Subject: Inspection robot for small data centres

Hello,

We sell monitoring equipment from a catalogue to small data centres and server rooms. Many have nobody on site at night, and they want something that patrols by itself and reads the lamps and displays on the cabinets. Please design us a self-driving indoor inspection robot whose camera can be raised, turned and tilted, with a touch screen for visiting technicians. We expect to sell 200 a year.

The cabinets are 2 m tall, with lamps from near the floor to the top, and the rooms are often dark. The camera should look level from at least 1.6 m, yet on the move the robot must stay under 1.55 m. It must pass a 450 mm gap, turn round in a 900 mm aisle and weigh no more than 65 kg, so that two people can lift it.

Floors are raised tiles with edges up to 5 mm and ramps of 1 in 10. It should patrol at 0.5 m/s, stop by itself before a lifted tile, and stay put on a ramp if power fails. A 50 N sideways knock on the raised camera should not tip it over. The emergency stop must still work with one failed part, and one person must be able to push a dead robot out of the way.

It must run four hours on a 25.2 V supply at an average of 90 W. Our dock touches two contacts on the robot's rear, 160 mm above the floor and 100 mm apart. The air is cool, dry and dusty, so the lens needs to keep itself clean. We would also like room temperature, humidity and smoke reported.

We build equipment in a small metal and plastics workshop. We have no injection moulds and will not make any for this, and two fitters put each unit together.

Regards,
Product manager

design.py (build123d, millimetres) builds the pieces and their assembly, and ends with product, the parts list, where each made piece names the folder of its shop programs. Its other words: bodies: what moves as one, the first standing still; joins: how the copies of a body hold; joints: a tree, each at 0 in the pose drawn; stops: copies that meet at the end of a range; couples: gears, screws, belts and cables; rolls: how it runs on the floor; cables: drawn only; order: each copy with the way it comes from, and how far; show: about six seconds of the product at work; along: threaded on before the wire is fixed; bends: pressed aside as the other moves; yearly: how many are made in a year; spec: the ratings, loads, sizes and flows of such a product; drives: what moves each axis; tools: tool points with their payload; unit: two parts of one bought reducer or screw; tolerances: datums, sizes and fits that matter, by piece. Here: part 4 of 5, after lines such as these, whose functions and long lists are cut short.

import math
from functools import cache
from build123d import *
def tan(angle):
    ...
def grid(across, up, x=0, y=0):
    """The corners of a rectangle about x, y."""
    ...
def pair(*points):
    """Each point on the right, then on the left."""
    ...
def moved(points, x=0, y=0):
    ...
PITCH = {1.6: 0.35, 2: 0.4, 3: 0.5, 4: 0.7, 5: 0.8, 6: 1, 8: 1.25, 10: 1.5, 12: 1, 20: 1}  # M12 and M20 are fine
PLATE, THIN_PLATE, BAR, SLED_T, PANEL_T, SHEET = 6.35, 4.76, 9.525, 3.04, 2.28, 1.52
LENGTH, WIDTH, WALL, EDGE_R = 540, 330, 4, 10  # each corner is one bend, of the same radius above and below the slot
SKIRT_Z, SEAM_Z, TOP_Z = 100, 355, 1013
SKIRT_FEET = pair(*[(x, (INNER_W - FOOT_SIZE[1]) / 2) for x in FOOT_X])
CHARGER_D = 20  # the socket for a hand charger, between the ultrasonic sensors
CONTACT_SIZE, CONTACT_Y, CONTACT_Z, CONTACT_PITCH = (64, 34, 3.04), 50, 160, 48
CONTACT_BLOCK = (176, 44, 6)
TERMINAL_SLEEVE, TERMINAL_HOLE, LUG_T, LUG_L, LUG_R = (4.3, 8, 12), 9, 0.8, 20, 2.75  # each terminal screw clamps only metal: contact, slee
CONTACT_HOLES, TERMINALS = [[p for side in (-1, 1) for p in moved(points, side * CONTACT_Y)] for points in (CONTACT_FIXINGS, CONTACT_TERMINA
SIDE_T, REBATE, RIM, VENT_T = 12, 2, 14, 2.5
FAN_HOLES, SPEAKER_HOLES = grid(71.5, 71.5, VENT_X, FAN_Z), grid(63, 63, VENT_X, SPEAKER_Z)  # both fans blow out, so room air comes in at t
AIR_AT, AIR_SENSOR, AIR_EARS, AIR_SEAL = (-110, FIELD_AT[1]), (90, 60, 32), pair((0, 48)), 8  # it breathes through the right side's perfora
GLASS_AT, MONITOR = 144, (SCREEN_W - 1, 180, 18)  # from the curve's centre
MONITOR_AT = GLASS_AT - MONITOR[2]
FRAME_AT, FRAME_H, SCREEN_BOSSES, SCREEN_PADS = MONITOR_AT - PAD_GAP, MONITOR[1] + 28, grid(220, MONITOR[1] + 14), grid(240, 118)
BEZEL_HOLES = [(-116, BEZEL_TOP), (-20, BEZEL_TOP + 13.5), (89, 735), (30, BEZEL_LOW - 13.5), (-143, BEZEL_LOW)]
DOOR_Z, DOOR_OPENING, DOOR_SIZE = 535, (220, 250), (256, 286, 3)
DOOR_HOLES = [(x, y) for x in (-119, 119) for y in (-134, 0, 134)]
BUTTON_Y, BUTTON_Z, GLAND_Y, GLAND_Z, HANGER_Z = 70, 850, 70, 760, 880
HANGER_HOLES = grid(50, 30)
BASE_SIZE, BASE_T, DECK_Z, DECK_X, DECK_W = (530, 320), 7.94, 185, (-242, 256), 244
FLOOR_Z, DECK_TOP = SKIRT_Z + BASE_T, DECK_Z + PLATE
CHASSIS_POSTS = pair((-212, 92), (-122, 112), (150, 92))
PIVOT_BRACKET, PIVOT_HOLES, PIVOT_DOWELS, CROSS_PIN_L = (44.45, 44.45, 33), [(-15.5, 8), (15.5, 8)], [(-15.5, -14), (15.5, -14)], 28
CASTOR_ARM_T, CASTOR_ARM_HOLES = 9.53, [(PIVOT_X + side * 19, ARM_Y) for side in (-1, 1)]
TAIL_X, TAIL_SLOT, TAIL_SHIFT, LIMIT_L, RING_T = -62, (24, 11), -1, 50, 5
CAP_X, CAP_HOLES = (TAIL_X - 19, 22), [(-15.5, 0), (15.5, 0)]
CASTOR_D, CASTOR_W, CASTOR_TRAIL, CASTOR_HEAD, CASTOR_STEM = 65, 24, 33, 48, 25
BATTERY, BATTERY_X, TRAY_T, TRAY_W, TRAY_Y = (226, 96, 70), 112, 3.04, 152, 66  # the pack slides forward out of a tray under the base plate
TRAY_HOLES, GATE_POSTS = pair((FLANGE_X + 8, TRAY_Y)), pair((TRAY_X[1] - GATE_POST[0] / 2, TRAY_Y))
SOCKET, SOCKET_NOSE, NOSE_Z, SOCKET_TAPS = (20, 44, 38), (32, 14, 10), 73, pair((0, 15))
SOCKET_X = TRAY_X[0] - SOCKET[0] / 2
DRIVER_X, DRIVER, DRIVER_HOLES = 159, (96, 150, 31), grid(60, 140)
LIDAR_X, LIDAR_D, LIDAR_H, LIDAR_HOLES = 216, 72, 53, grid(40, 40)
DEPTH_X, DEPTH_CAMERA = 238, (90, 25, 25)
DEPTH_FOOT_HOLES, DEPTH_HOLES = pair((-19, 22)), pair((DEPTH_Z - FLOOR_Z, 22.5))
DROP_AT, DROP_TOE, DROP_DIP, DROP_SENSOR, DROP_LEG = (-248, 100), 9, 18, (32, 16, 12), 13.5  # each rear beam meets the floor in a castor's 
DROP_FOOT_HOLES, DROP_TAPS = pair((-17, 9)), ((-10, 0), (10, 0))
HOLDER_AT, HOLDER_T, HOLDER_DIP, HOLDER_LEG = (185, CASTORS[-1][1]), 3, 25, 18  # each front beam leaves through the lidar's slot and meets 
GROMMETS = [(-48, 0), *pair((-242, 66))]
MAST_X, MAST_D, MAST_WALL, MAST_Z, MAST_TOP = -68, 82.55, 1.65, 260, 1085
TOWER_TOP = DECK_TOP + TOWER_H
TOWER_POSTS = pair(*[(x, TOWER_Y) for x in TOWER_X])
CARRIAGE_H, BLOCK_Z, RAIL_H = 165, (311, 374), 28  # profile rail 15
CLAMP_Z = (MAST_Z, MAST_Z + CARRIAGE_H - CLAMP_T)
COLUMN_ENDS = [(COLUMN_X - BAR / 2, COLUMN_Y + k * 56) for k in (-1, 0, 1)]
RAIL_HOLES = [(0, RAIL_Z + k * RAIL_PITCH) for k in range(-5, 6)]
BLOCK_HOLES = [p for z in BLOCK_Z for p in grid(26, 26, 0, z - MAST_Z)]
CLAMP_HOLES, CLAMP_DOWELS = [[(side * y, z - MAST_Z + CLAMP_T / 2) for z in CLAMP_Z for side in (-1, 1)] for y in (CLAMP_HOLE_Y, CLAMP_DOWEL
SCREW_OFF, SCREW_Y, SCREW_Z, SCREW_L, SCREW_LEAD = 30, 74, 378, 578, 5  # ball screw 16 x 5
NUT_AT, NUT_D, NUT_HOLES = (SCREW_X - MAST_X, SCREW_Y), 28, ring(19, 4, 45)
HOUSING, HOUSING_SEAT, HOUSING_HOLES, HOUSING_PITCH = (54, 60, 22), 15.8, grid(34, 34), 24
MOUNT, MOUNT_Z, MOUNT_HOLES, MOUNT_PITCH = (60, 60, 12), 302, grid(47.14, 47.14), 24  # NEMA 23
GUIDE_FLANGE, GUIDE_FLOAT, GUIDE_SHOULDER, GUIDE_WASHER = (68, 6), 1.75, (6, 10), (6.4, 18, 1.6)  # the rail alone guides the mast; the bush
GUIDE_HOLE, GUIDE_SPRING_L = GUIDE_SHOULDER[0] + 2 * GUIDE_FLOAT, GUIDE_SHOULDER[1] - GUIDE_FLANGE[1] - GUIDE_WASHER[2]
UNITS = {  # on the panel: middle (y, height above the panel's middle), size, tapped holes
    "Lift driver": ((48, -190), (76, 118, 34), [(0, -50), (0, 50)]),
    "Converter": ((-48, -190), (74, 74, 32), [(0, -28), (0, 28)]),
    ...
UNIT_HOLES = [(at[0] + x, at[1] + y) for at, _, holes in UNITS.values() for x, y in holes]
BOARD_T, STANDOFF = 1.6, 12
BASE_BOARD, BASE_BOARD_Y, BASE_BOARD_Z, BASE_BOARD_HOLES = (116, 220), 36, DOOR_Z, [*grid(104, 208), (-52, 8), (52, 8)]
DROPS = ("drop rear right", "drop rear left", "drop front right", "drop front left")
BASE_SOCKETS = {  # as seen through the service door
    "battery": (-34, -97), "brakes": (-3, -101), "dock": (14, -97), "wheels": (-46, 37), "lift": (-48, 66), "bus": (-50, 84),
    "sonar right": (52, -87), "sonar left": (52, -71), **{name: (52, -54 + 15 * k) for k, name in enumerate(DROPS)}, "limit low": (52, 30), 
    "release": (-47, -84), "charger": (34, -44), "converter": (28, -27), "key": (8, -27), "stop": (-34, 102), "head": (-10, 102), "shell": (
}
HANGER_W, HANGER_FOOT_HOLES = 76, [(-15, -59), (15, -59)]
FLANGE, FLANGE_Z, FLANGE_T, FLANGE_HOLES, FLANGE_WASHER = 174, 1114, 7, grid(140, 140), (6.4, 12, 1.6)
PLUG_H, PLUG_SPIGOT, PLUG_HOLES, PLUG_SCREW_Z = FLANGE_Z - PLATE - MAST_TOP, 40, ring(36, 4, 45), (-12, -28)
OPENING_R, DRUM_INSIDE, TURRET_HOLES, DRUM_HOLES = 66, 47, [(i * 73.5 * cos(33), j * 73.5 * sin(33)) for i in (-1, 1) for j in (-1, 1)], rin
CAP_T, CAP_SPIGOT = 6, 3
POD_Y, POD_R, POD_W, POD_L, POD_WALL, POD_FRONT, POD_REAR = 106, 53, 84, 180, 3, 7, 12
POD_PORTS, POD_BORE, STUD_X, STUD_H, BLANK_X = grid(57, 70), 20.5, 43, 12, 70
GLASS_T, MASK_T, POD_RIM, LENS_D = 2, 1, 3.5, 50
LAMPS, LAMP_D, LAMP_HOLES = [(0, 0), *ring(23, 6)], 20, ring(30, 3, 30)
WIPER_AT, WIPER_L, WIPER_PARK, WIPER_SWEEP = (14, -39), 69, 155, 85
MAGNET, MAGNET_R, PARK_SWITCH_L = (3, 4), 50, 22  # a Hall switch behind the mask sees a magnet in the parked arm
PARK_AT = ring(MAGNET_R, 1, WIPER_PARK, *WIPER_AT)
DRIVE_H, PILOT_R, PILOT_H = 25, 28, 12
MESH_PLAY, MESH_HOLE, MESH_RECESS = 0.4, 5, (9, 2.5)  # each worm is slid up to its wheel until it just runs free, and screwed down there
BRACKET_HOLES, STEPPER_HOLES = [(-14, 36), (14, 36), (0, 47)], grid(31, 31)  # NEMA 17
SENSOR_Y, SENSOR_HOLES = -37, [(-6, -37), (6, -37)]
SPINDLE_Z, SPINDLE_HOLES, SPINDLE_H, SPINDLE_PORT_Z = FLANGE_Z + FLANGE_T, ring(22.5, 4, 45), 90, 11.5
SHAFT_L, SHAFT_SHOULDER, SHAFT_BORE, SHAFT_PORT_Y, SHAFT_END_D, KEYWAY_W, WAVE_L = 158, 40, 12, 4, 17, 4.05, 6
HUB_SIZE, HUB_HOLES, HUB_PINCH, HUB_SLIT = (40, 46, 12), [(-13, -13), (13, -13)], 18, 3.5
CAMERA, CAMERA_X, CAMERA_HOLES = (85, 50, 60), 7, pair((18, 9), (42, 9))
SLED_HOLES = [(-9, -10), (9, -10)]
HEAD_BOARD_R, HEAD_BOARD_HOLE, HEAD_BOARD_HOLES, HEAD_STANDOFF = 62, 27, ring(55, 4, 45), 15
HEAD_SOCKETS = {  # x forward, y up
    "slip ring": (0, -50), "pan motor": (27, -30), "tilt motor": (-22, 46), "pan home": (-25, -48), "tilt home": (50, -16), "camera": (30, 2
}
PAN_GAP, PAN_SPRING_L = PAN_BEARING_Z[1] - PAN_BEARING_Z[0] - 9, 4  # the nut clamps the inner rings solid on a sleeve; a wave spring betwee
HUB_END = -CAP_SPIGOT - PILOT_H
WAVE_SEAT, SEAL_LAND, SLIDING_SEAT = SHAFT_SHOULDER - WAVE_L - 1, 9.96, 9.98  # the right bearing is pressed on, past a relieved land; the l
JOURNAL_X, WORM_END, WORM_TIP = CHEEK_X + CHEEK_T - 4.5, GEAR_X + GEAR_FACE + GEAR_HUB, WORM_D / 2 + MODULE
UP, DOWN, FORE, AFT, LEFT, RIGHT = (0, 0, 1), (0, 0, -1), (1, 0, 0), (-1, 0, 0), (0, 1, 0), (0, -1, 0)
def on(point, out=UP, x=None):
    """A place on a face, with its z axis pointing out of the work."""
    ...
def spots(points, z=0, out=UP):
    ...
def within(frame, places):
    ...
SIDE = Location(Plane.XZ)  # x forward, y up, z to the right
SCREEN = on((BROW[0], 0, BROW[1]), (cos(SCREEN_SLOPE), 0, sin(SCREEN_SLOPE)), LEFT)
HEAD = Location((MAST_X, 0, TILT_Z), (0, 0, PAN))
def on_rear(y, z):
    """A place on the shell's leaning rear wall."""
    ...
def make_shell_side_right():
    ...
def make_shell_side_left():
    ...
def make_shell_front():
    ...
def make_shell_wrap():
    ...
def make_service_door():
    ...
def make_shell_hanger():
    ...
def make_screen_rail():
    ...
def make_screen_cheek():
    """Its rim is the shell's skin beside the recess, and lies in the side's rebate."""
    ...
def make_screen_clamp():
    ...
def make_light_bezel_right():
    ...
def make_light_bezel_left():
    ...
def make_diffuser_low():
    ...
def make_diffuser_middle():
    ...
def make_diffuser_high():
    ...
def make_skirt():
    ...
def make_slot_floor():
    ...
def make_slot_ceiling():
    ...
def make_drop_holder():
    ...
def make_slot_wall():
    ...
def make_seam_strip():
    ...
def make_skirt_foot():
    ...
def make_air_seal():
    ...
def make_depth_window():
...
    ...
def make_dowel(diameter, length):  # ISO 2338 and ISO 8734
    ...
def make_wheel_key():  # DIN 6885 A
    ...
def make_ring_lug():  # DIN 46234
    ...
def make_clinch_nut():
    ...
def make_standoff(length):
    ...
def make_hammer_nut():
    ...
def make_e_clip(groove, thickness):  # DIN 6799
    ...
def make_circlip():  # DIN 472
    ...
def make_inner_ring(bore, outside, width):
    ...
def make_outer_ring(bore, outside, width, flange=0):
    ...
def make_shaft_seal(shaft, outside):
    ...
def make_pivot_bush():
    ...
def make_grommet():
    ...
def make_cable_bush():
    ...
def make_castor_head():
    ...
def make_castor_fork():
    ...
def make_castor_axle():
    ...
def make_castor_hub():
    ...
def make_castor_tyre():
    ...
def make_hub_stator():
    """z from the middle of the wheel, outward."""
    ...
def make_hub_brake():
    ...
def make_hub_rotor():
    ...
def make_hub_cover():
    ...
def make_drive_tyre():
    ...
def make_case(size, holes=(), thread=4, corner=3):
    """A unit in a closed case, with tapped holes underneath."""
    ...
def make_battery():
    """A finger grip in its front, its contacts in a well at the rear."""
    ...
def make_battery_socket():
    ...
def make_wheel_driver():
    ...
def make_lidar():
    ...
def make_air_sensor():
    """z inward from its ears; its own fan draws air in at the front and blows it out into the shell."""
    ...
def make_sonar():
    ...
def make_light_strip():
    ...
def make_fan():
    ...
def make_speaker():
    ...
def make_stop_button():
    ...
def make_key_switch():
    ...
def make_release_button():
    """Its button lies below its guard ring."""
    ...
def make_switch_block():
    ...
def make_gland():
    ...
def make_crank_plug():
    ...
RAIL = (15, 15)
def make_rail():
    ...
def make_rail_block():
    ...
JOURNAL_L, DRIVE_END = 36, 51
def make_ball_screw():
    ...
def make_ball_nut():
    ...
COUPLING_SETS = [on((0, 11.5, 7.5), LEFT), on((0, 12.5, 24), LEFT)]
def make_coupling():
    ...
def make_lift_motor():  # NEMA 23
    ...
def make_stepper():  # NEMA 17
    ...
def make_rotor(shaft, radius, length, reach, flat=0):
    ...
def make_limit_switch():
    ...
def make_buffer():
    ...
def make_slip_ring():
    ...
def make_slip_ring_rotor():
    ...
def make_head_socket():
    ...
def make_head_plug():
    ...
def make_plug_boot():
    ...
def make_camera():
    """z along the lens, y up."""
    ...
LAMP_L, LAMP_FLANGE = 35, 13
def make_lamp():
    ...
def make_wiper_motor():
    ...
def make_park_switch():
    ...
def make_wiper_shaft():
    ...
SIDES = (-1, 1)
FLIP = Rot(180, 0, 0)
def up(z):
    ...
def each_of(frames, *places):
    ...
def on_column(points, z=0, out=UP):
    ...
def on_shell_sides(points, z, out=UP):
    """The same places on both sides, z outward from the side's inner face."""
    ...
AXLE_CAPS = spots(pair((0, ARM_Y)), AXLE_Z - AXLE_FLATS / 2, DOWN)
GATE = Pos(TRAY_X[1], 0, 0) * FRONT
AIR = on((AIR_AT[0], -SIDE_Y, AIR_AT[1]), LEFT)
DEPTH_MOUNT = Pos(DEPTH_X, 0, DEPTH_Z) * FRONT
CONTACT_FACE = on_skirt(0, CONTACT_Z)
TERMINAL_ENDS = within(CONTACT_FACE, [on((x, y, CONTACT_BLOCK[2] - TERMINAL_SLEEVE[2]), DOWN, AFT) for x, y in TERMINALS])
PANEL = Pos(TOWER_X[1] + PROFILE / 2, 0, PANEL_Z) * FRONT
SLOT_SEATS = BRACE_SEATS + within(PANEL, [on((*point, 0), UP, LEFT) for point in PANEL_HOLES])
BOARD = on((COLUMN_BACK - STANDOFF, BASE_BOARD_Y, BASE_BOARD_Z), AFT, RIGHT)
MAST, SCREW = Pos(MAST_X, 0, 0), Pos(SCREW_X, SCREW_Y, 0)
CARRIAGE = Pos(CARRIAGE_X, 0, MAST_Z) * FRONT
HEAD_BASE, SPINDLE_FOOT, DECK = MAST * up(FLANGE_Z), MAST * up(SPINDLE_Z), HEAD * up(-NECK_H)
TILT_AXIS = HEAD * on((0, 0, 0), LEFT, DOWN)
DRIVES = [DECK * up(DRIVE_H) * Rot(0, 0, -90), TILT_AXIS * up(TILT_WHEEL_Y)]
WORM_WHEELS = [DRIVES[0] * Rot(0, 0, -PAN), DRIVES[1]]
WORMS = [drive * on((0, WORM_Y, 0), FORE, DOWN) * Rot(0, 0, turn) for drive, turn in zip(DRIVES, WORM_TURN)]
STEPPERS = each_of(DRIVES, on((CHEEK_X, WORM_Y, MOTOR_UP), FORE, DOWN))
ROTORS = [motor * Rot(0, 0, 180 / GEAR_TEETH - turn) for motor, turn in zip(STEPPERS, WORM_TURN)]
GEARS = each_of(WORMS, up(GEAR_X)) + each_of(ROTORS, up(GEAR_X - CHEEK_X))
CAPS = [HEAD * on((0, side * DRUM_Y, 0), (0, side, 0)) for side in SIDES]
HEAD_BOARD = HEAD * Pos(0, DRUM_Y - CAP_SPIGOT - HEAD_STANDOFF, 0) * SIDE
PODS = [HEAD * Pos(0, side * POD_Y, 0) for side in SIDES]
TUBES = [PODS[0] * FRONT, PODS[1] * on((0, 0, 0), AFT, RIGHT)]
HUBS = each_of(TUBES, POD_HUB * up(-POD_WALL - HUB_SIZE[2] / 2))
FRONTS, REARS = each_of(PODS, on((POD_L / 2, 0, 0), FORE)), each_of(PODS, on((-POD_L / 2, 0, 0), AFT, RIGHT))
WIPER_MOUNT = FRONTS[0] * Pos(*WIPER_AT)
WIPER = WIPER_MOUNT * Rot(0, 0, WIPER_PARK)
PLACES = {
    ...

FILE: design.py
    "Worm clip": each_of(WORMS, FLIP * up(JOURNAL_X + 6.05)),
    "Spur gear": GEARS,
    "Stepper": STEPPERS,
    "Stepper rotor": ROTORS,
    "Home sensor": each_of(DRIVES, Pos(0, SENSOR_Y, -DRIVE_H)),
    "Drive cap": CAPS[:1],
    "Board cap": CAPS[1:],
    "Stop pin": within(CAPS[0], each_of(CAP_STOP_PINS, up(-10))),
    **dict.fromkeys(("Tilt bearing inner ring", "Tilt bearing outer ring"), each_of(CAPS, up(HUB_END + 9) * FLIP)),
    "Tilt seal": each_of(CAPS, up(CAP_T) * FLIP),
    "Tilt shaft": [TILT_AXIS],
    "Shim ring": [TILT_AXIS * up(WAVE_SEAT)],
    "Wave spring": [TILT_AXIS * up(SHAFT_SHOULDER - WAVE_L)],
    "Shaft cable bush": [TILT_AXIS * SHAFT_PORT],
    "Head standoff": within(CAPS[1], spots(HEAD_BOARD_HOLES, -CAP_SPIGOT, DOWN)),
    "Head board": [HEAD_BOARD],
    "Housing tube": TUBES,
    "Housing hub": HUBS,
    "Hub pin": each_of(HUBS, HUB_PIN * up(-13.5)),
    "Housing stud": each_of(TUBES, *POD_STUDS),
    "Housing rear": REARS,
    **{f"{name} {piece}": [front * up(z)] for name, front in zip(("Camera", "Lamp"), FRONTS) for piece, z in (("front", 0), ("mask", RECESS_Z), ("window", RECESS_Z + MASK_T))},
    "Camera sled": [PODS[0] * SIDE],
    "Zoom camera": [PODS[0] * on((CAMERA_X, 0, 0), FORE)],
    "Infrared lamp": FRONTS[1:],
    "Wiper motor": [WIPER_MOUNT],
    "Wiper shaft": [WIPER],
    "Wiper arm": [WIPER * up(POD_FRONT + WIPER_LIFT)],
    "Wiper blade": [WIPER * on((WIPER_L - 4, 2.5, POD_FRONT - BLADE_PRESS), LEFT)],
    "Wiper magnet": [WIPER * Pos(MAGNET_R, 0, POD_FRONT + WIPER_LIFT)],
    "Park switch": within(FRONTS[0], spots(PARK_AT, RECESS_Z - 0.2)),
    "Park switch nut": within(FRONTS[0], spots(PARK_AT, 0, DOWN)),
}

CAP, BUTTON, SUNK, SET, TAPPING = "ISO4762", "ISO7380", "ISO10642", "ISO4026", "TAPPING"
# Every screw, set screw and plain nut that goes into metal is set with medium thread lock.
SCREWS = {  # standard, size, length, places
    "Pivot screw": (CAP, 6, 40, spots(PIVOT_SCREWS, FLOOR_Z + PIVOT_BRACKET[2])),
    "Castor arm screw": (CAP, 8, 25, spots(pair(*CASTOR_ARM_HOLES), SKIRT_Z, DOWN)),
    "Axle screw": (CAP, 6, 20, each_of(AXLE_CAPS, *spots(CAP_HOLES, PLATE))),
    "Tray screw": (CAP, 5, 10, spots(TRAY_HOLES, SKIRT_Z - TRAY_T, DOWN)),
    "Gate post screw": (CAP, 5, 20, spots(GATE_POSTS, FLOOR_Z)),
    "Gate screw": (CAP, 5, 16, within(GATE, spots(GATE_HOLES, THIN_PLATE))),
    "Socket screw": (CAP, 4, 14, spots(moved(SOCKET_TAPS, SOCKET_X), FLOOR_Z)),
    "Drop bracket screw": (BUTTON, 4, 8, spots(DROP_SCREWS, SKIRT_Z - SHEET, DOWN)),
    "Drop sensor screw": (BUTTON, 3, 6, each_of(PLACES["Drop sensor"][:2], *spots(DROP_TAPS, -SHEET, DOWN))),

    "Drop holder screw": (BUTTON, 3, 8, each_of(PLACES["Drop sensor"][2:], *spots(DROP_TAPS, -HOLDER_T, DOWN))),
    "Driver screw with thread lock": (BUTTON, 4, 8, spots(moved(DRIVER_HOLES, DRIVER_X), FLOOR_Z + 3)),
    "Depth bracket screw": (BUTTON, 4, 8, spots(moved(DEPTH_FOOT_HOLES, DEPTH_X), FLOOR_Z + SHEET)),
    "Depth camera screw": (BUTTON, 3, 6, within(DEPTH_MOUNT, spots([(y, 0) for _, y in DEPTH_HOLES], -SHEET, DOWN))),
    "Chassis screw": (CAP, 6, 20, spots(CHASSIS_POSTS, SKIRT_Z, DOWN)),
    "Deck screw": (SUNK, 6, 16, spots(CHASSIS_POSTS, DECK_TOP)),
    "Lidar screw": (CAP, 3, 12, spots(moved(LIDAR_HOLES, LIDAR_X), DECK_Z, DOWN)),
    "Tower screw": (CAP, 6, 16, spots(TOWER_POSTS, DECK_Z, DOWN) + spots(TOWER_POSTS, TOWER_TOP + PLATE)),
    "Column screw": (CAP, 5, 16, spots(COLUMN_ENDS, DECK_Z, DOWN) + spots(COLUMN_ENDS, TOWER_TOP + PLATE)),
    "Slot screw": (BUTTON, 4, 6, each_of(SLOT_SEATS, up(PANEL_T))),
    "Unit screw": (BUTTON, 4, 8, within(PANEL, spots(UNIT_HOLES, 0, DOWN))),
    "Base board screw": (BUTTON, 3, 6, within(BOARD, spots(BASE_BOARD_HOLES, BOARD_T))),
    "Hanger foot screw": (BUTTON, 5, 10, on_column(moved(HANGER_FOOT_HOLES, 0, HANGER_Z), -BAR - SHEET, DOWN)),
    "Rail screw": (CAP, 4, 18, on_column(RAIL_HOLES, RAIL[1] - 5.3)),
    "Block screw": (CAP, 4, 14, within(CARRIAGE, spots(BLOCK_HOLES, BAR))),
    "Clamp screw": (CAP, 5, 20, within(CARRIAGE, spots(CLAMP_HOLES, 0, DOWN))),
    "Pinch screw": (CAP, 6, 30, [MAST * up(z) * CLAMP_PINCH for z in CLAMP_Z]),
    "Mast key screw": (CAP, 5, 12, [MAST * up(MAST_Z) * CLAMP_KEY]),
    "Ball nut screw": (BUTTON, 5, 20, within(SCREW, spots(NUT_HOLES, CLAMP_Z[1] - 10, DOWN))),
    "Housing screw": (CAP, 6, 20, on_column(HOUSING_SCREWS, -BAR, DOWN)),
    "Retainer screw": (BUTTON, 4, 8, within(SCREW, spots(HOUSING_HOLES, SCREW_Z + PANEL_T))),
    "Mount screw": (CAP, 5, 16, on_column(MOUNT_SCREWS, -BAR, DOWN)),
    "Lift motor screw": (CAP, 4, 16, within(SCREW, spots(MOUNT_HOLES, MOUNT_Z - 5, DOWN))),
    "Coupling set screw": (SET, 4, 8, within(PLACES["Coupling"][0], COUPLING_SETS)),
    "Stop screw": (CAP, 5, 20, on_column(STOP_SCREWS, -BAR, DOWN)),
    "Limit switch screw": (CAP, 3, 12, on_column(LIMIT_SCREWS, 6)),
    "Plug screw": (BUTTON, 5, 10, within(MAST, mast_holes(MAST_D / 2, MAST_TOP))),
    "Mast plate screw": (SUNK, 5, 16, within(HEAD_BASE, spots(PLUG_HOLES))),
    "Foot screw": (BUTTON, 4, 16, spots(SKIRT_FEET, SKIRT_Z, DOWN)),
    "Contact screw": (SUNK, 4, 25, within(CONTACT_FACE, spots(CONTACT_HOLES + TERMINALS, CONTACT_BLOCK[2] + CONTACT_SIZE[2]))),
    "Hanger screw": (BUTTON, 4, 10, within(on_rear(0, HANGER_Z), spots(HANGER_HOLES))),
    "Door screw": (BUTTON, 3, 8, within(on_rear(0, DOOR_Z), spots(DOOR_HOLES, DOOR_SIZE[2]))),
    "Cover screw": (BUTTON, 4, 20, each_of(PLACES["Cover insert"], up(SIDE_T))),
    "Air sensor screw": (TAPPING, 3.5, 9.5, within(AIR, spots(AIR_EARS, 3))),
    "Bezel screw": (BUTTON, 3, 10, on_shell_sides(BEZEL_HOLES, SIDE_T - WALL, DOWN)),
    "Fan screw": (TAPPING, 3.5, 32, on_shell_sides(FAN_HOLES, -25, DOWN)),
    "Speaker screw": (TAPPING, 3.5, 9.5, on_shell_sides(SPEAKER_HOLES, -3, DOWN)),
    "Screen screw": (TAPPING, 3.5, 9.5, within(SCREEN, spots(SCREEN_BOSSES, FRAME_AT - SHEET, DOWN))),
    "Flange screw": (CAP, 6, 25, each_of(PLACES["Flange washer"], up(FLANGE_WASHER[2]))),  # their ends stand out under the plate
    "Spindle screw": (SUNK, 5, 12, within(HEAD_BASE, spots(SPINDLE_HOLES, 0, DOWN))),
    "Turret screw": (SUNK, 4, 16, within(DECK, DECK_SCREWS[4])),
    "Bracket screw": (BUTTON, 4, 14, within(DECK, DECK_BRACKET_HOLES) + within(CAPS[0], each_of(CAP_BRACKET_HOLES, up(-MESH_RECESS[1])))),
    "Sensor screw": (SUNK, 3, 14, within(DECK, DECK_SCREWS[3]) + within(CAPS[0], CAP_SENSOR_HOLES)),
    "Stepper screw": (BUTTON, 3, 10, each_of(DRIVES, *within(STEPPER_SEAT, spots(STEPPER_HOLES)))),
    "Wheel set screw": (SET, 4, 6, each_of(WORM_WHEELS, WHEEL_SET)),
    "Gear set screw": (SET, 3, 6, each_of(GEARS, GEAR_SET)),
    "Drum screw": (SUNK, 3, 12, each_of(CAPS, *spots(DRUM_HOLES, CAP_T))),
    "Head board screw": (BUTTON, 3, 6, within(HEAD_BOARD, spots(HEAD_BOARD_HOLES, BOARD_T))),
    "Hub screw": (BUTTON, 4, 14, each_of(TUBES, *within(POD_HUB, spots(HUB_HOLES)))),
    "Blanking screw": (BUTTON, 3, 5, each_of(TUBES, *POD_BLANKS)),
    "Hub pinch screw": (CAP, 5, 35, each_of(HUBS, HUB_SCREW)),
    "Front screw": (SUNK, 3, 12, each_of(FRONTS, *spots(POD_PORTS, RECESS_Z))),
    "Rear screw": (CAP, 3, 16, each_of(REARS, *spots(POD_PORTS, POD_REAR - 4))),
    "Sled screw": (BUTTON, 3, 8, within(REARS[0], spots(SLED_HOLES, -SLED_T, DOWN))),
    "Camera screw": (BUTTON, 3, 6, within(PODS[0], spots(CAMERA_HOLES, -CAMERA[2] / 2 - SLED_T, DOWN))),
    "Lamp screw": (CAP, 3, 16, within(FRONTS[1], spots(LAMP_HOLES, -LAMP_FLANGE, DOWN))),
    "Wiper motor screw": (CAP, 1.6, 4, within(FRONTS[0], spots(WIPER_HOLES, RECESS_Z - 1.8))),
    "Wiper set screw": (SET, 2, 4, [WIPER * up(POD_FRONT + WIPER_LIFT) * WIPER_SET]),
}
PLACES.update({name: screw[3] for name, screw in SCREWS.items()})


def copies(name, piece):
    return [place * piece for place in PLACES[name]]


def screws(name):
    standard, size, length, _ = SCREWS[name]
    makers = {CAP: make_cap_screw, BUTTON: make_button_screw, SUNK: make_sunk_screw, SET: make_set_screw}
    return copies(name, make_tapping_screw(length) if standard == TAPPING else makers[standard](size, length))


def unit(name):
    _, size, holes = UNITS[name]
    return copies(name, make_case(size, tuple(holes)))


HOME_SENSOR, HOME_TAPS = (20, 16, 20), tuple(moved(SENSOR_HOLES, 0, -SENSOR_Y))
DEPTH_TAPS = tuple((y, 0) for _, y in DEPTH_HOLES)

if __name__ == "__main__":
    assembly = Compound(children=[
        *copies("Base plate", make_base_plate()),  # Base plate
        *copies("Castor head", make_castor_head()),  # Castor head
        *copies("Castor fork", make_castor_fork()),  # Castor fork
        *copies("Castor axle", make_castor_axle()),  # Castor axle
        *copies("Castor hub", make_castor_hub()),  # Castor hub
        *copies("Castor tyre", make_castor_tyre()),  # Castor tyre
        *copies("Castor nut", make_lock_nut(10, 16, 8.4, 11.4)),  # Castor nut
        *copies("Pivot bracket", make_pivot_bracket()),  # Pivot bracket
        *copies("Swing arm", make_swing_arm()),  # Swing arm
        *copies("Castor arm", make_castor_arm()),  # Castor arm
        *copies("Pivot shaft", make_pivot_shaft()),  # Pivot shaft
        *copies("Pivot bush", make_pivot_bush()),  # Pivot bush
        *copies("Pivot dowel", make_dowel(4, 12)),  # Pivot dowel
        *copies("Cross pin", make_dowel(4, CROSS_PIN_L)),  # Cross pin
        *copies("Axle cap", make_axle_cap()),  # Axle cap
        *copies("Hub motor stator", make_hub_stator()),  # Hub motor stator
        *copies("Hub motor brake", make_hub_brake()),  # Hub motor brake
        *copies("Hub motor rotor", make_hub_rotor()),  # Hub motor rotor
        *copies("Hub motor cover", make_hub_cover()),  # Hub motor cover
        *copies("Drive tyre", make_drive_tyre()),  # Drive tyre
        *copies("Limit screw", make_shoulder_screw(10, LIMIT_L, 8, 13, 7)),  # Limit screw
        *copies("Stop ring", make_stop_ring()),  # Stop ring
        *copies("Battery tray", make_battery_tray()),  # Battery tray
        *copies("Battery", make_battery()),  # Battery
        *copies("Foam pad", make_foam_pad()),  # Foam pad
        *copies("Battery socket", make_battery_socket()),  # Battery socket
        *copies("Gate post", make_gate_post()),  # Gate post
        *copies("Battery gate", make_battery_gate()),  # Battery gate
        *copies("Wheel driver", make_wheel_driver()),  # Wheel driver
        *copies("Lead grommet", make_grommet()),  # Lead grommet
        *copies("Depth bracket", make_depth_bracket()),  # Depth bracket
        *copies("Depth camera", make_case(DEPTH_CAMERA, DEPTH_TAPS, 3, 10)),  # Depth camera
        *copies("Drop sensor", make_case(DROP_SENSOR, DROP_TAPS, 3, 2)),  # Drop sensor
        *copies("Drop bracket", make_drop_bracket()),  # Drop bracket
        *copies("Drop holder", make_drop_holder()),  # Drop holder
        *copies("Chassis post", make_chassis_post()),  # Chassis post
        *copies("Deck", make_deck()),  # Deck
        *copies("Lidar", make_lidar()),  # Lidar
        *copies("Tower post", make_tower_post()),  # Tower post
        *copies("Top plate", make_top_plate()),  # Top plate
        *copies("Tower brace", make_tower_brace()),  # Tower brace
        *copies("Hammer nut", make_hammer_nut()),  # Hammer nut
        *copies("Equipment panel", make_equipment_panel()),  # Equipment panel
        *unit("Lift driver"),  # Lift driver
        *unit("Converter"),  # Converter
        *unit("Computer"),  # Computer
        *unit("Router"),  # Router
        *unit("Network switch"),  # Network switch
        *unit("Fuse block"),  # Fuse block
        *copies("Board standoff", make_standoff(STANDOFF)),  # Board standoff
        *copies("Base board", make_base_board()),  # Base board
        *copies("Shell hanger", make_shell_hanger()),  # Shell hanger
        *copies("Hanger nut", make_clinch_nut()),  # Hanger nut
        *copies("Lift column", make_lift_column()),  # Lift column
        *copies("Lift rail", make_rail()),  # Lift rail
        *copies("Rail block", make_rail_block()),  # Rail block
        *copies("Carriage plate", make_carriage_plate()),  # Carriage plate
        *copies("Clamp dowel", make_dowel(4, 12)),  # Clamp dowel
        *copies("Mast clamp", make_mast_clamp()),  # Mast clamp
        *copies("Nut clamp", make_nut_clamp()),  # Nut clamp
        *copies("Ball screw", make_ball_screw()),  # Ball screw
        *copies("Ball nut", make_ball_nut()),  # Ball nut
        *copies("Screw housing", make_screw_housing()),  # Screw housing
        *copies("Thrust bearing inner ring", make_inner_ring(12, 28, 8)),  # Thrust bearing inner ring
        *copies("Thrust bearing outer ring", make_outer_ring(12, 28, 8)),  # Thrust bearing outer ring
        *copies("Top bearing inner ring", make_inner_ring(12, 28, 8)),  # Top bearing inner ring
        *copies("Top bearing outer ring", make_outer_ring(12, 28, 8)),  # Top bearing outer ring
        *copies("Bearing retainer", make_bearing_retainer()),  # Bearing retainer
        *copies("Screw lock nut", make_nut(12, 19, 7, 7)),  # Screw lock nut
        *copies("Coupling", make_coupling()),  # Coupling
        *copies("Motor mount", make_motor_mount()),  # Motor mount
        *copies("Lift motor", make_lift_motor()),  # Lift motor
        *copies("Lift motor rotor", make_rotor(8, 19, 36, 21, 15)),  # Lift motor rotor
        *copies("Stop block", make_stop_block()),  # Stop block
        *copies("Buffer", make_buffer()),  # Buffer
        *copies("Limit switch", make_limit_switch()),  # Limit switch
        *copies("Guide bush", make_guide_bush()),  # Guide bush
        *copies("Guide washer", make_sleeve(*GUIDE_WASHER)),  # Guide washer
        *copies("Guide spring", make_sleeve(6.4, 9.5, GUIDE_SPRING_L)),  # Guide spring
        *copies("Guide screw with thread lock", make_shoulder_screw(*GUIDE_SHOULDER, 5, 9.5, 4.5)),  # Guide screw with thread lock
        *copies("Mast wiper", make_mast_wiper()),  # Mast wiper
        *copies("Mast", make_mast()),  # Mast
        *copies("Mast plug", make_mast_plug()),  # Mast plug
        *copies("Mast plate", make_mast_plate()),  # Mast plate
        *copies("Skirt", make_skirt()),  # Skirt
        *copies("Slot floor", make_slot_floor()),  # Slot floor
        *copies("Slot wall", make_slot_wall()),  # Slot wall
        *copies("Slot ceiling", make_slot_ceiling()),  # Slot ceiling
        *copies("Seam strip", make_seam_strip()),  # Seam strip
        *copies("Skirt foot", make_skirt_foot()),  # Skirt foot
        *copies("Foot insert", make_sleeve(4, 5, 8, -8)),  # Foot insert
        *copies("Depth window", make_depth_window()),  # Depth window
        *copies("Ultrasonic sensor", make_sonar()),  # Ultrasonic sensor
        *copies("Contact block", make_contact_block()),  # Contact block
        *copies("Charging contact", make_charging_contact()),  # Charging contact
        *copies("Contact washer", make_sleeve(4.3, 12, 1)),  # Contact washer
        *copies("Contact nut", make_lock_nut(4, 7, 3.2, 5)),  # Contact nut
        *copies("Terminal sleeve", make_sleeve(*TERMINAL_SLEEVE)),  # Terminal sleeve
        *copies("Ring lug", make_ring_lug()),  # Ring lug
        *copies("Terminal washer", make_sleeve(4.3, 9, 1)),  # Terminal washer
        *copies("Terminal nut", make_nut(4, 7, 3.2)),  # Terminal nut
        *copies("Charger socket", make_head_socket()),  # Charger socket
        *copies("Charger socket nut", make_nut(CHARGER_D, 23, 3)),  # Charger socket nut
        *copies("Shell side right", make_shell_side_right()),  # Shell side right
        *copies("Shell side left", make_shell_side_left()),  # Shell side left
        *copies("Shell wrap", make_shell_wrap()),  # Shell wrap
        *copies("Shell front", make_shell_front()),  # Shell front
        *copies("Cover block", make_skirt_foot()),  # Cover block
        *copies("Cover insert", make_sleeve(4, 5, 8, -8)),  # Cover insert
        *copies("Air sensor box", make_air_sensor()),  # Air sensor box
        *copies("Air seal", make_air_seal()),  # Air seal
        *copies("Screen rail", make_screen_rail()),  # Screen rail
        *copies("Screen cheek", make_screen_cheek()),  # Screen cheek
        *copies("Touch screen", make_case(MONITOR, corner=1)),  # Touch screen
        *copies("Screen clamp", make_screen_clamp()),  # Screen clamp
        *copies("Light bezel right", make_light_bezel_right()),  # Light bezel right
        *copies("Light bezel left", make_light_bezel_left()),  # Light bezel left
        *copies("Diffuser low", make_diffuser_low()),  # Diffuser low
        *copies("Diffuser middle", make_diffuser_middle()),  # Diffuser middle
        *copies("Diffuser high", make_diffuser_high()),  # Diffuser high
        *copies("LED strip", make_light_strip()),  # LED strip
        *copies("Fan", make_fan()),  # Fan
        *copies("Speaker", make_speaker()),  # Speaker
        *copies("Emergency stop button", make_stop_button()),  # Emergency stop button
        *copies("Key switch", make_key_switch()),  # Key switch
        *copies("Brake release button", make_release_button()),  # Brake release button
        *copies("Switch block", make_switch_block()),  # Switch block
        *copies("Cable gland", make_gland()),  # Cable gland
        *copies("Gland nut", make_nut(16, 22, 4)),  # Gland nut
        *copies("Crank plug", make_crank_plug()),  # Crank plug
        *copies("Service door", make_service_door()),  # Service door
        *copies("Door insert", make_sleeve(3, 4, 4, -4)),  # Door insert
        *copies("Head base", make_head_base()),  # Head base
        *copies("Head socket", make_head_socket()),  # Head socket
        *copies("Head plug", make_head_plug()),  # Head plug
        *copies("Head plug boot", make_plug_boot()),  # Head plug boot
        *copies("Flange washer", make_sleeve(*FLANGE_WASHER)),  # Flange washer
        *copies("Pan spindle", make_pan_spindle()),  # Pan spindle
        *copies("Pan deck", make_pan_deck()),  # Pan deck
        *copies("Pan bearing inner ring", make_inner_ring(30, 47, 9)),  # Pan bearing inner ring
        *copies("Pan bearing outer ring", make_outer_ring(30, 47, 9)),  # Pan bearing outer ring
        *copies("Pan spacer", make_pan_spacer()),  # Pan spacer
        *copies("Pan sleeve", make_pan_sleeve()),  # Pan sleeve
        *copies("Pan wave spring", make_sleeve(42.4, 46.8, PAN_SPRING_L)),  # Pan wave spring
        *copies("Pan circlip", make_circlip()),  # Pan circlip
        *copies("Pan seal", make_shaft_seal(35, 47)),  # Pan seal
        *copies("Pan collar", make_pan_collar()),  # Pan collar
        *copies("Pan lock nut", make_nut(25, 30, 3.5)),  # Pan lock nut
        *copies("Slip ring", make_slip_ring()),  # Slip ring
        *copies("Slip ring rotor", make_slip_ring_rotor()),  # Slip ring rotor
        *copies("Turret", make_turret()),  # Turret
        *copies("Turret pin", make_dowel(4, 12)),  # Turret pin
        *copies("Worm wheel", make_worm_wheel()),  # Worm wheel
        *copies("Wheel key", make_wheel_key()),  # Wheel key
        *copies("Flag pin", make_dowel(4, 12)),  # Flag pin
        *copies("Worm bracket", make_worm_bracket()),  # Worm bracket
        *copies("Worm", make_worm()),  # Worm
        *copies("Worm bearing inner ring", make_inner_ring(8, 19, 6)),  # Worm bearing inner ring
        *copies("Worm bearing outer ring", make_outer_ring(8, 19, 6, 1.5)),  # Worm bearing outer ring
        *copies("Worm clip", make_e_clip(6, 0.7)),  # Worm clip
        *copies("Spur gear", make_spur_gear()),  # Spur gear
        *copies("Stepper", make_stepper()),  # Stepper
        *copies("Stepper rotor", make_rotor(5, 13, 18, 20, 15)),  # Stepper rotor
        *copies("Home sensor", make_case(HOME_SENSOR, HOME_TAPS, 3, 1)),  # Home sensor
        *copies("Drive cap", make_drive_cap()),  # Drive cap
        *copies("Board cap", make_board_cap()),  # Board cap
        *copies("Stop pin", make_dowel(4, 16)),  # Stop pin
        *copies("Tilt bearing inner ring", make_inner_ring(20, 37, 9)),  # Tilt bearing inner ring
        *copies("Tilt bearing outer ring", make_outer_ring(20, 37, 9)),  # Tilt bearing outer ring
        *copies("Tilt seal", make_shaft_seal(2 * SEAL_LAND, 35)),  # Tilt seal
        *copies("Tilt shaft", make_tilt_shaft()),  # Tilt shaft
        *copies("Shim ring", make_sleeve(20.1, 26, 1)),  # Shim ring
        *copies("Wave spring", make_sleeve(20.4, 25, WAVE_L)),  # Wave spring
        *copies("Shaft cable bush", make_cable_bush()),  # Shaft cable bush
        *copies("Head standoff", make_standoff(HEAD_STANDOFF)),  # Head standoff
        *copies("Head board", make_head_board()),  # Head board
        *copies("Housing tube", make_housing_tube()),  # Housing tube
        *copies("Housing hub", make_housing_hub()),  # Housing hub
        *copies("Hub pin", make_dowel(4, 12)),  # Hub pin
        *copies("Housing stud", make_standoff(STUD_H)),  # Housing stud
        *copies("Housing rear", make_housing_rear()),  # Housing rear
        *copies("Camera front", make_camera_front()),  # Camera front
        *copies("Camera mask", make_camera_mask()),  # Camera mask
        *copies("Camera window", make_camera_window()),  # Camera window
        *copies("Lamp front", make_lamp_front()),  # Lamp front
        *copies("Lamp mask", make_lamp_mask()),  # Lamp mask
        *copies("Lamp window", make_lamp_window()),  # Lamp window
        *copies("Camera sled", make_camera_sled()),  # Camera sled
        *copies("Zoom camera", make_camera()),  # Zoom camera
        *copies("Infrared lamp", make_lamp()),  # Infrared lamp
        *copies("Wiper motor", make_wiper_motor()),  # Wiper motor
        *copies("Wiper shaft", make_wiper_shaft()),  # Wiper shaft
        *copies("Wiper arm", make_wiper_arm()),  # Wiper arm
        *copies("Wiper blade", make_wiper_blade()),  # Wiper blade
        *copies("Wiper magnet", make_dowel(*MAGNET)),  # Wiper magnet
        *copies("Park switch", make_park_switch()),  # Park switch
        *copies("Park switch nut", make_nut(4, 7, 2)),  # Park switch nut
        *screws("Pivot screw"),  # Pivot screw
        *screws("Castor arm screw"),  # Castor arm screw
        *screws("Axle screw"),  # Axle screw
        *screws("Gate post screw"),  # Gate post screw
        *screws("Gate screw"),  # Gate screw
        *screws("Socket screw"),  # Socket screw
        *screws("Drop bracket screw"),  # Drop bracket screw
        *screws("Drop sensor screw"),  # Drop sensor screw
        *screws("Drop holder screw"),  # Drop holder screw
        *screws("Tray screw"),  # Tray screw
        *screws("Driver screw with thread lock"),  # Driver screw with thread lock
        *screws("Depth bracket screw"),  # Depth bracket screw
        *screws("Depth camera screw"),  # Depth camera screw
        *screws("Chassis screw"),  # Chassis screw
        *screws("Deck screw"),  # Deck screw
        *screws("Lidar screw"),  # Lidar screw
        *screws("Tower screw"),  # Tower screw
        *screws("Column screw"),  # Column screw
        *screws("Slot screw"),  # Slot screw
        *screws("Unit screw"),  # Unit screw
        *screws("Base board screw"),  # Base board screw
        *screws("Hanger foot screw"),  # Hanger foot screw
        *screws("Rail screw"),  # Rail screw
        *screws("Block screw"),  # Block screw
        *screws("Clamp screw"),  # Clamp screw
        *screws("Pinch screw"),  # Pinch screw
        *screws("Mast key screw"),  # Mast key screw
        *screws("Ball nut screw"),  # Ball nut screw
        *screws("Housing screw"),  # Housing screw
        *screws("Retainer screw"),  # Retainer screw
        *screws("Mount screw"),  # Mount screw
        *screws("Lift motor screw"),  # Lift motor screw
        *screws("Coupling set screw"),  # Coupling set screw
        *screws("Stop screw"),  # Stop screw
        *screws("Limit switch screw"),  # Limit switch screw
        *screws("Plug screw"),  # Plug screw
        *screws("Mast plate screw"),  # Mast plate screw
        *screws("Foot screw"),  # Foot screw
        *screws("Contact screw"),  # Contact screw
        *screws("Hanger screw"),  # Hanger screw
        *screws("Door screw"),  # Door screw
        *screws("Cover screw"),  # Cover screw
        *screws("Air sensor screw"),  # Air sensor screw
        *screws("Bezel screw"),  # Bezel screw
        *screws("Fan screw"),  # Fan screw
        *screws("Speaker screw"),  # Speaker screw
        *screws("Screen screw"),  # Screen screw
        *screws("Flange screw"),  # Flange screw
        *screws("Spindle screw"),  # Spindle screw
        *screws("Turret screw"),  # Turret screw
        *screws("Bracket screw"),  # Bracket screw
        *screws("Sensor screw"),  # Sensor screw
        *screws("Stepper screw"),  # Stepper screw
        *screws("Wheel set screw"),  # Wheel set screw
        *screws("Gear set screw"),  # Gear set screw
        *screws("Drum screw"),  # Drum screw
        *screws("Head board screw"),  # Head board screw
        *screws("Hub screw"),  # Hub screw
        *screws("Hub pinch screw"),  # Hub pinch screw
        *screws("Blanking screw"),  # Blanking screw
        *screws("Front screw"),  # Front screw
        *screws("Rear screw"),  # Rear screw
        *screws("Sled screw"),  # Sled screw
        *screws("Camera screw"),  # Camera screw
        *screws("Lamp screw"),  # Lamp screw
        *screws("Wiper motor screw"),  # Wiper motor screw
        *screws("Wiper set screw"),  # Wiper set screw
    ])


# ---------------------------------------------------------------- product
def every(*names):
    return [f"{name}-{k + 1}" for name in names for k in range(len(PLACES[name]))]


def share(k, count, *names):
    """The k-th of count equal shares of each piece's copies."""
    return [copy for name in names for n, copy in enumerate(every(name)) if n * count // len(PLACES[name]) == k]


def half(k, *names):
    return share(k, 2, *names)


def point(frame, x=0, y=0, z=0):
    return [round(v, 3) for v in (frame * Pos(x, y, z)).position]


def heading(frame, way=UP):
    return [round(v, 5) for v in (frame * Pos(*way)).position - frame.position]


def place_of(copy):
    name, _, number = copy.rpartition("-")
    return PLACES[name][int(number) - 1]


def put(some, way=UP, travel=30):
    return [{"put": [some] if isinstance(some, str) else some, "from": list(way), "travel": travel}]


def fit(some, travel=20, way=UP):
    """Steps that bring each copy in along its own axis."""
    steps = {}
    for copy in some:
        steps.setdefault(tuple(heading(place_of(copy), way)), []).append(copy)
    return [step for along, together in steps.items() for step in put(together, along, travel)]


def tighten(*names, part=(0, 1)):
    return [step for name in names for step in fit(share(*part, name), SCREWS[name][2] + 1)]


def slip_in(name, rise, ways):
    """Steps that bring each copy in from the side, and then along its axis."""
    return [{"put": [copy], "path": [[0, 0, rise], [x, y, 0]]} for copy, (x, y) in zip(every(name), ways)]


def group(name, first, *steps):
    return [{"group": name, "steps": [{"put": [first] if isinstance(first, str) else first}, *[step for some in steps for step in some]]}]


def bearing(name, number, travel=20, way=UP):
    return fit([f"{name} bearing {which} ring-{number}" for which in ("inner", "outer")], travel, way)


def made(material, finish, **more):
    return {"material": material, "finish": finish, **more}


def bought(name, material, finish, grams, threads=()):
    return {"bought": name, "material": material, "finish": finish, "grams": grams, **({"threads": list(threads)} if threads else {})}

def male(size, start, end, pitch=None):
    return {"male": True, "d": size, "pitch": pitch or PITCH[size], "from": [0, 0, start], "to": [0, 0, end]}


def female(size, places, depth, pitch=None):
    return [{"male": False, "d": size, "pitch": pitch or PITCH[size], "from": point(place), "to": point(place, z=-depth)} for place in places]


def nut_thread(size, height, pitch=None):
    return female(size, [up(height)], height, pitch)


def rings(name, title, inner, outer):
    return {f"{name} bearing {which} ring": bought(title, "bearing steel 100Cr6", "steel", grams) for which, grams in (("inner", inner), ("outer", outer))}


def lead(d, colour, *route):
    """A cable along straight runs with rounded corners; a body's name stands before the corners that it carries."""
    corners, body = [], "chassis"
    for item in route:
        if isinstance(item, str):
            body = item
        else:
            corners.append((body, Vector(*item)))
    ways = [(b - a).normalized() for (_, a), (_, b) in zip(corners, corners[1:])]
    through = [(*corners[0], ways[0])]
    for (body, at), before, after in zip(corners[1:], ways, ways[1:]):
        reach = 3.3 * d * tan(before.get_angle(after) / 2)
        through += [(body, at - before * reach, before), (body, at + after * reach, after)]
    through.append((*corners[-1], ways[-1]))
    return {"d": d, "finish": f"{colour} rubber", "through": [[body, [round(v, 2) for v in at], [round(v, 4) for v in way]] for body, at, way in through]}


def base_socket(name, out, shift=0):
    """From a socket of the base board straight back to x = out."""
    x, y, z = point(BOARD, *BASE_SOCKETS[name], BOARD_T)
    return [(x, y + shift, z), (out, y + shift, z)]


def past_tower(name, out, y, x, shift=0):
    """From a socket of the base board sideways to y, and forward to x."""
    start, corner = base_socket(name, out, shift)
    return [start, corner, (out, y, start[2]), (x, y, start[2])]


def drop_lead(k):
    """Down behind the column to the sensor's inner side: through a grommet at the rear, along the skirt to the front."""
    out, sensor = -203 - 6 * k, PLACES["Drop sensor"][k]
    x, y, z = min([point(sensor, side * DROP_SENSOR[0] / 2, 0, DROP_SENSOR[2] / 2) for side in SIDES], key=lambda p: abs(p[1]))
    wall, inner = math.copysign(146, y), math.copysign(105, y)
    way = [(out, -8, 140), (*GROMMETS[k + 1], 140), (*GROMMETS[k + 1], z)] if x < 0 else [(out, -8, 322), (out, wall, 322), (100, wall, 322), (x - 40, inner, z), (x, inner, z)]
    return lead(3, "grey", *base_socket(DROPS[k], out), (out, -8, 400), *way, (x, y, z))


def dock_lead(k):
    """Down behind the deck into a ring lug; plus is on the left."""
    x, y, z = point(TERMINAL_ENDS[k], 0, LUG_L, LUG_R)
    return lead(3.5, ("red", "black")[k], *base_socket("dock", -228, -3 * SIDES[k]), (-240, y, 330), (x, y, 240), (x, y, z))


def head_socket(name, inward):
    return [point(HEAD_BOARD, *HEAD_SOCKETS[name], BOARD_T + z) for z in (0, inward)]


def in_head(*corners):
    return [point(HEAD, *corner) for corner in corners]


def screen_socket(y):
    return [point(SCREEN, y, 0, MONITOR_AT - z) for z in (45, 0)]


ALU, ALU_SHEET, CAST, STEEL, ACETAL = "aluminium 6061-T6", "aluminium 5052-H32", "aluminium A356", "mild steel S235", "acetal (POM)"
WHITE, HEAD_WHITE, BLACK = "#e6e8e8 paint", "#f2efec paint", "black plastic"
MADE = {
    **dict.fromkeys(("Shell side right", "Shell side left", "Shell wrap", "Shell front", "Screen rail", "Screen cheek", "Service door", "Skirt", "Slot floor", "Slot ceiling", "Slot wall"), made("ABS", WHITE)),
    **dict.fromkeys(("Seam strip", "Skirt foot", "Drop holder"), made("ABS", "white plastic")),
    "Cover block": made("ABS", "white plastic", folder="skirt_foot"),
    **dict.fromkeys(("Light bezel right", "Light bezel left"), made("acrylic", "#1530c8 plastic")),
    **dict.fromkeys(("Diffuser low", "Diffuser middle", "Diffuser high"), made("acrylic", "#f2f4ff plastic")),
    "Depth window": made("acrylic", "#4a4e50 plastic"),
    **dict.fromkeys(("Camera mask", "Lamp mask"), made("acrylic", "#26282a plastic")),
    **dict.fromkeys(("Contact block", "Guide bush"), made(ACETAL, BLACK)),
    "Charging contact": made("copper", "nickel"),
    **dict.fromkeys(("Base plate", "Castor arm", "Battery tray", "Battery gate"), made(STEEL, "black paint")),
    **dict.fromkeys(("Swing arm", "Pivot bracket", "Gate post"), made(ALU, "#1c1c1e anodised")),
    **dict.fromkeys(("Deck", "Top plate", "Lift column", "Carriage plate", "Screw housing", "Motor mount", "Stop block", "Mast clamp", "Nut clamp", "Pan spacer", "Pan sleeve", "Pan collar", "Worm bracket", "Housing hub", "Wiper arm"), made(ALU, "aluminium")),
    **dict.fromkeys(("Chassis post", "Tower post"), made("aluminium 6063-T6", "aluminium")),
    **dict.fromkeys(("Tower brace", "Equipment panel", "Bearing retainer", "Screen clamp", "Depth bracket"), made(ALU_SHEET, "aluminium")),
    **dict.fromkeys(("Drop bracket", "Shell hanger", "Camera sled"), made("galvanised steel DX51D", "zinc steel")),
    **dict.fromkeys(("Axle cap", "Pivot shaft"), made("alloy steel 42CrMo4", "blackened steel")),
    "Tilt shaft": made("stainless steel 303", "stainless steel"),
    **dict.fromkeys(("Stop ring", "Wiper blade"), made("rubber EPDM", "black rubber")),
    **dict.fromkeys(("Foam pad", "Air seal"), made("foam", "dark grey foam")),
    "Mast wiper": made("felt", "grey felt"),
    **dict.fromkeys(("Mast", "Pan spindle"), made(ALU, "#868b8e anodised")),
    "Mast plug": made(ALU, "aluminium"),
    **dict.fromkeys(("Head base", "Turret"), made(CAST, HEAD_WHITE)),
    **dict.fromkeys(("Mast plate", "Pan deck", "Drive cap", "Board cap", "Camera front", "Lamp front", "Housing rear"), made(ALU, HEAD_WHITE)),
    "Housing tube": made("aluminium 6063-T6", HEAD_WHITE),
    "Worm": made("steel C45", "steel"),
    "Worm wheel": made("phosphor bronze", "bronze"),
    "Spur gear": made("brass C360", "brass"),
    **dict.fromkeys(("Base board", "Head board"), made("FR4", "green plastic")),
}

CASTOR = "swivel castor 65 x 24, stem M10 x 25, 50 kg"
HUB_MOTOR = "brushless hub motor 6.5 inch, 24 V 150 W, with Hall sensors, encoder, tyre and 6 N m spring-applied power-off brake with a 12 V 15 W coil"
BALL_SCREW = "ball screw and nut 16 x 5, thread 578 long, 7.6 kN, with a 6 mm hexagon socket in its top end"
LIFT_MOTOR = "NEMA 23 closed-loop stepper motor, 1.2 N m, 4 A, with encoder and 1 N m power-off brake"
STEPPER = "NEMA 17 stepper motor 42 x 34, 0.28 N m, 1.3 A"
SLIP_RING = "capsule slip ring 16 x 26, 12 ways, 2 A, with Ethernet pairs"
HEAD_PLUG = "circular connector GX20, 12 poles, 5 A, cable plug with bend relief"
WIPER_DRIVE = "N20 gear motor 12 V 0.3 A, 298:1, with long shaft, encoder and suppression capacitor"
UNIT_NAMES = {
    "Lift driver": ("closed-loop stepper driver 20 to 50 V, 5 A, CAN, with regulated brake output", 280),
    "Converter": ("DC-DC converter 24 V (18 to 36) to 12 V, 10 A", 280),
    "Computer": ("fanless industrial computer 12 V 25 W, 2 x 3 W audio output, VESA 100", 1100),
    "Router": ("industrial Wi-Fi router 12 V 4 W", 190),
    "Network switch": ("Ethernet switch, 5 ports, 12 V 2 W", 170),
    "Fuse block": ("blade fuse block, 6 ways and return bar, 12 V, with one 5 A and four 2 A fuses", 110),
}
STANDOFF_THREADS = lambda length: [male(3, 0, -6), *female(3, [up(length)], 7)]
BOUGHT = {
    "Castor head": bought(CASTOR, STEEL, "blackened steel", 95, [male(10, 0, CASTOR_STEM)]),
    "Castor fork": bought(CASTOR, STEEL, "black paint", 105),
    "Castor axle": bought(CASTOR, STEEL, "zinc steel", 18),
    "Castor hub": bought(CASTOR, "PA6", "#c8cacb plastic", 35),
    "Castor tyre": bought(CASTOR, "TPU", "black rubber", 38),
    "Castor nut": {"bought": "ISO7040 M10"},
    "Pivot bush": bought("flanged plain bush 16 x 18 x 17, flange 24, plastic", ACETAL, "dark grey plastic", 1.6),
    "Hub motor stator": bought(HUB_MOTOR, "steel C45", "steel", 1350),
    "Hub motor brake": bought(HUB_MOTOR, "steel C45", "black paint", 800),
    "Hub motor rotor": bought(HUB_MOTOR, "aluminium A380", "aluminium", 950),
    "Hub motor cover": bought(HUB_MOTOR, "aluminium A380", "black paint", 55),
    "Drive tyre": bought(HUB_MOTOR, "rubber", "black rubber", 400),
    "Limit screw": bought("ISO 7379 shoulder bolt 10 x 50, thread M8, class 12.9", "alloy steel 42CrMo4", "blackened steel", 45, [male(8, -LIMIT_L, -LIMIT_L - 13)]),
    "Guide screw with thread lock": bought("ISO 7379 shoulder bolt 6 x 10, thread M5, class 12.9", "alloy steel 42CrMo4", "blackened steel", 6, [male(5, -GUIDE_SHOULDER[1], -GUIDE_SHOULDER[1] - 9.5)]),
    "Guide washer": bought("large washer M6, ISO 7093, 6.4 x 18 x 1.6", STEEL, "zinc steel", 2.8),
    "Guide spring": bought("crest-to-crest wave spring 6.4 x 9.5, free height 4.5, 15 N at 2.4", "spring steel", "steel", 0.2),
    "Battery": bought("slide-in lithium-ion battery pack 7S8P 25.2 V 20 Ah, 40 A, with protection board and thermistor", "ABS", BLACK, 3200),
    "Battery socket": bought("blind-mate blade connector, 2 poles, 40 A, with floating contacts", "PA6-GF30", BLACK, 45, female(4, spots(SOCKET_TAPS), 8)),
    "Wheel driver": bought("two-axis hub motor servo driver 20 to 48 V, 2 x 15 A, CAN", ALU, "black anodised aluminium", 430),
    "Lead grommet": bought("push-in cable grommet 7 x 13 for 8 plate", "rubber EPDM", "black rubber", 1.5),
    "Shaft cable bush": bought("push-in cable bush 9 x 11", "PA6", BLACK, 0.2),
    "Depth camera": bought("stereo depth camera 90 x 25 x 25, USB, 5 V 2 W", ALU, "aluminium", 75, female(3, spots(DEPTH_TAPS, 0, DOWN), 6)),
    "Drop sensor": bought("time-of-flight drop sensor 32 x 16 x 12, range 1 m, 12 V 0.4 W", "PC", BLACK, 15, female(3, spots(DROP_TAPS, 0, DOWN), 6)),
    "Air sensor box": bought("temperature, humidity, smoke and noise sensor with sampling fan, 12 V 1 W, RS-485", "ABS", "light grey plastic", 110),
    "Lidar": bought("2D lidar scanner 72 x 53, 25 m, Ethernet, 12 V 3 W", "PC", BLACK, 200, female(3, spots(LIDAR_HOLES, 0, DOWN), 7)),
    "Hammer nut": bought("hammer nut for profile 20, slot 6, M4, steel", STEEL, "zinc steel", 1.2, female(4, [up(1.3)], 4.4)),
    **{name: bought(title, ALU, "dark grey paint", grams, female(4, spots(UNITS[name][2], 0, DOWN), 8)) for name, (title, grams) in UNIT_NAMES.items()},
    **{name: bought(f"brass standoff M3 x {length}, male and female", "brass C360", finish, 0.2 * length, STANDOFF_THREADS(length))
       for name, length, finish in (("Board standoff", STANDOFF, "brass"), ("Head standoff", HEAD_STANDOFF, "brass"), ("Housing stud", STUD_H, HEAD_WHITE))},
    "Hanger nut": {"bought": "CLINCH M4"},
    "Lift rail": bought("profile rail 15, 640 long", "bearing steel 100Cr6", "steel", 930),
    "Rail block": bought("profile rail carriage 15, standard, 11.4 kN", "bearing steel 100Cr6", "steel", 180, female(4, spots(grid(26, 26), RAIL_H), 6)),
    "Ball screw": bought(BALL_SCREW, "steel C45", "steel", 850, [male(12, -20, -JOURNAL_L)]),
    "Ball nut": bought(BALL_SCREW, "case-hardening steel 16MnCr5", "steel", 180),
    **rings("Thrust", "angular contact ball bearing 7001, 12 x 28 x 8, sealed", 7, 15),
    **dict.fromkeys(("Top bearing inner ring", "Top bearing outer ring"), {"bought": "BEARING 6001"}),
    "Screw lock nut": bought("bearing lock nut M12 x 1 with collar", "steel C45", "blackened steel", 15, female(12, [up(14)], 10)),
    "Coupling": bought("flexible shaft coupling 25 x 30, bores 8 and 10, 5 N m", ALU, "aluminium", 32, female(4, COUPLING_SETS, 7.5)),
    "Lift motor": bought(LIFT_MOTOR, "electrical steel M400-50A", "black paint", 960),
    "Lift motor rotor": bought(LIFT_MOTOR, "electrical steel M400-50A", "steel", 290),
    "Buffer": bought("rubber buffer 25 x 15, stud M6 x 12, 250 N/mm", "rubber NR", "black rubber", 18, [male(6, 0, -12)]),
    "Limit switch": bought("inductive limit switch 4 mm, 12 V 0.2 W", "PBT-GF30", "orange plastic", 15),
    **dict.fromkeys(("Foot insert", "Cover insert"), {"bought": "INSERT M4x8"}),
    "Door insert": {"bought": "INSERT M3x4"},
    "Ultrasonic sensor": bought("ultrasonic range sensor 22 mm, with bonding flange, 5 V 0.1 W", "ABS", BLACK, 14),
    "Contact washer": bought("large washer M4, ISO 7093, 4.3 x 12 x 1", STEEL, "zinc steel", 0.8),
    "Contact nut": {"bought": "ISO10511 M4"},
    "Terminal sleeve": bought("brass spacer 4.3 x 8 x 12, nickel-plated", "brass C360", "nickel", 3.6),
    "Ring lug": bought("crimp ring terminal M4 for 2.5 mm2, DIN 46234, tinned", "copper", "nickel", 1.2),
    "Terminal washer": bought("conical spring washer M4, DIN 6796, 4.3 x 9 x 1", "spring steel", "zinc steel", 0.4),
    "Terminal nut": {"bought": "ISO4032 M4"},
    "Charger socket": bought("circular connector GX20, 2 poles, 10 A, panel socket", "zinc", "nickel", 20, [male(CHARGER_D, 0, -10)]),
    "Charger socket nut": bought("panel nut M20 x 1", "brass C360", "nickel", 3.5, nut_thread(CHARGER_D, 3)),
    "Touch screen": bought("11.6 inch open-frame touch monitor, 293 x 180 x 18, 12 V 8 W", "glass", "#3c4243 plastic", 850),
    "LED strip": bought("side-bend LED light strip 8 x 3, blue, 12 V 4 W, self-adhesive", "silicone", "#dfe6ff plastic", 25),
    "Fan": bought("axial fan 80 x 80 x 25, 12 V 2 W, 64 m3/h", "PBT-GF30", BLACK, 75),
    "Speaker": bought("loudspeaker 78 x 78, 8 ohm 3 W", STEEL, "black paint", 160),
    "Emergency stop button": bought("emergency stop button 22 mm, mushroom 40, twist to release, 2 NC", "PA6", "red plastic", 35, [male(22, 0, -14, 1.5)]),
    "Key switch": bought("key switch 22 mm, two positions", "zinc", "chrome", 50, [male(22, 0, -14, 1.5)]),
    "Brake release button": bought("push button 22 mm with guard ring, momentary, 2 NO", "PA6", "blue plastic", 20, [male(22, 0, -14, 1.5)]),
    "Switch block": bought("two-pole contact block with fixing collar for 22 mm devices, 30 V 10 A", "PA6", BLACK, 30, female(22, [FLIP], 12, 1.5)),
    "Cable gland": {"bought": "GLAND M16", "finish": BLACK},
    "Gland nut": bought("gland lock nut M16 x 1.5", "PA6", BLACK, 1, nut_thread(16, 4, 1.5)),
    "Crank plug": bought("push-in hole plug 12, head 16", "rubber EPDM", "black rubber", 0.9),
    "Head socket": bought("circular connector GX20, 12 poles, 5 A, panel socket", "zinc", "nickel", 22, [male(20, 0, -10), male(20, 3, 11)]),
    "Head plug": bought(HEAD_PLUG, "zinc", "#38383a paint", 36, female(20, [up(3) * FLIP], 8)),
    "Head plug boot": bought(HEAD_PLUG, "rubber", "black rubber", 9),
    "Flange washer": {"bought": "ISO7089 M6", "finish": "stainless steel"},
    **rings("Pan", "ball bearing 6906, 30 x 47 x 9, sealed", 17, 31),
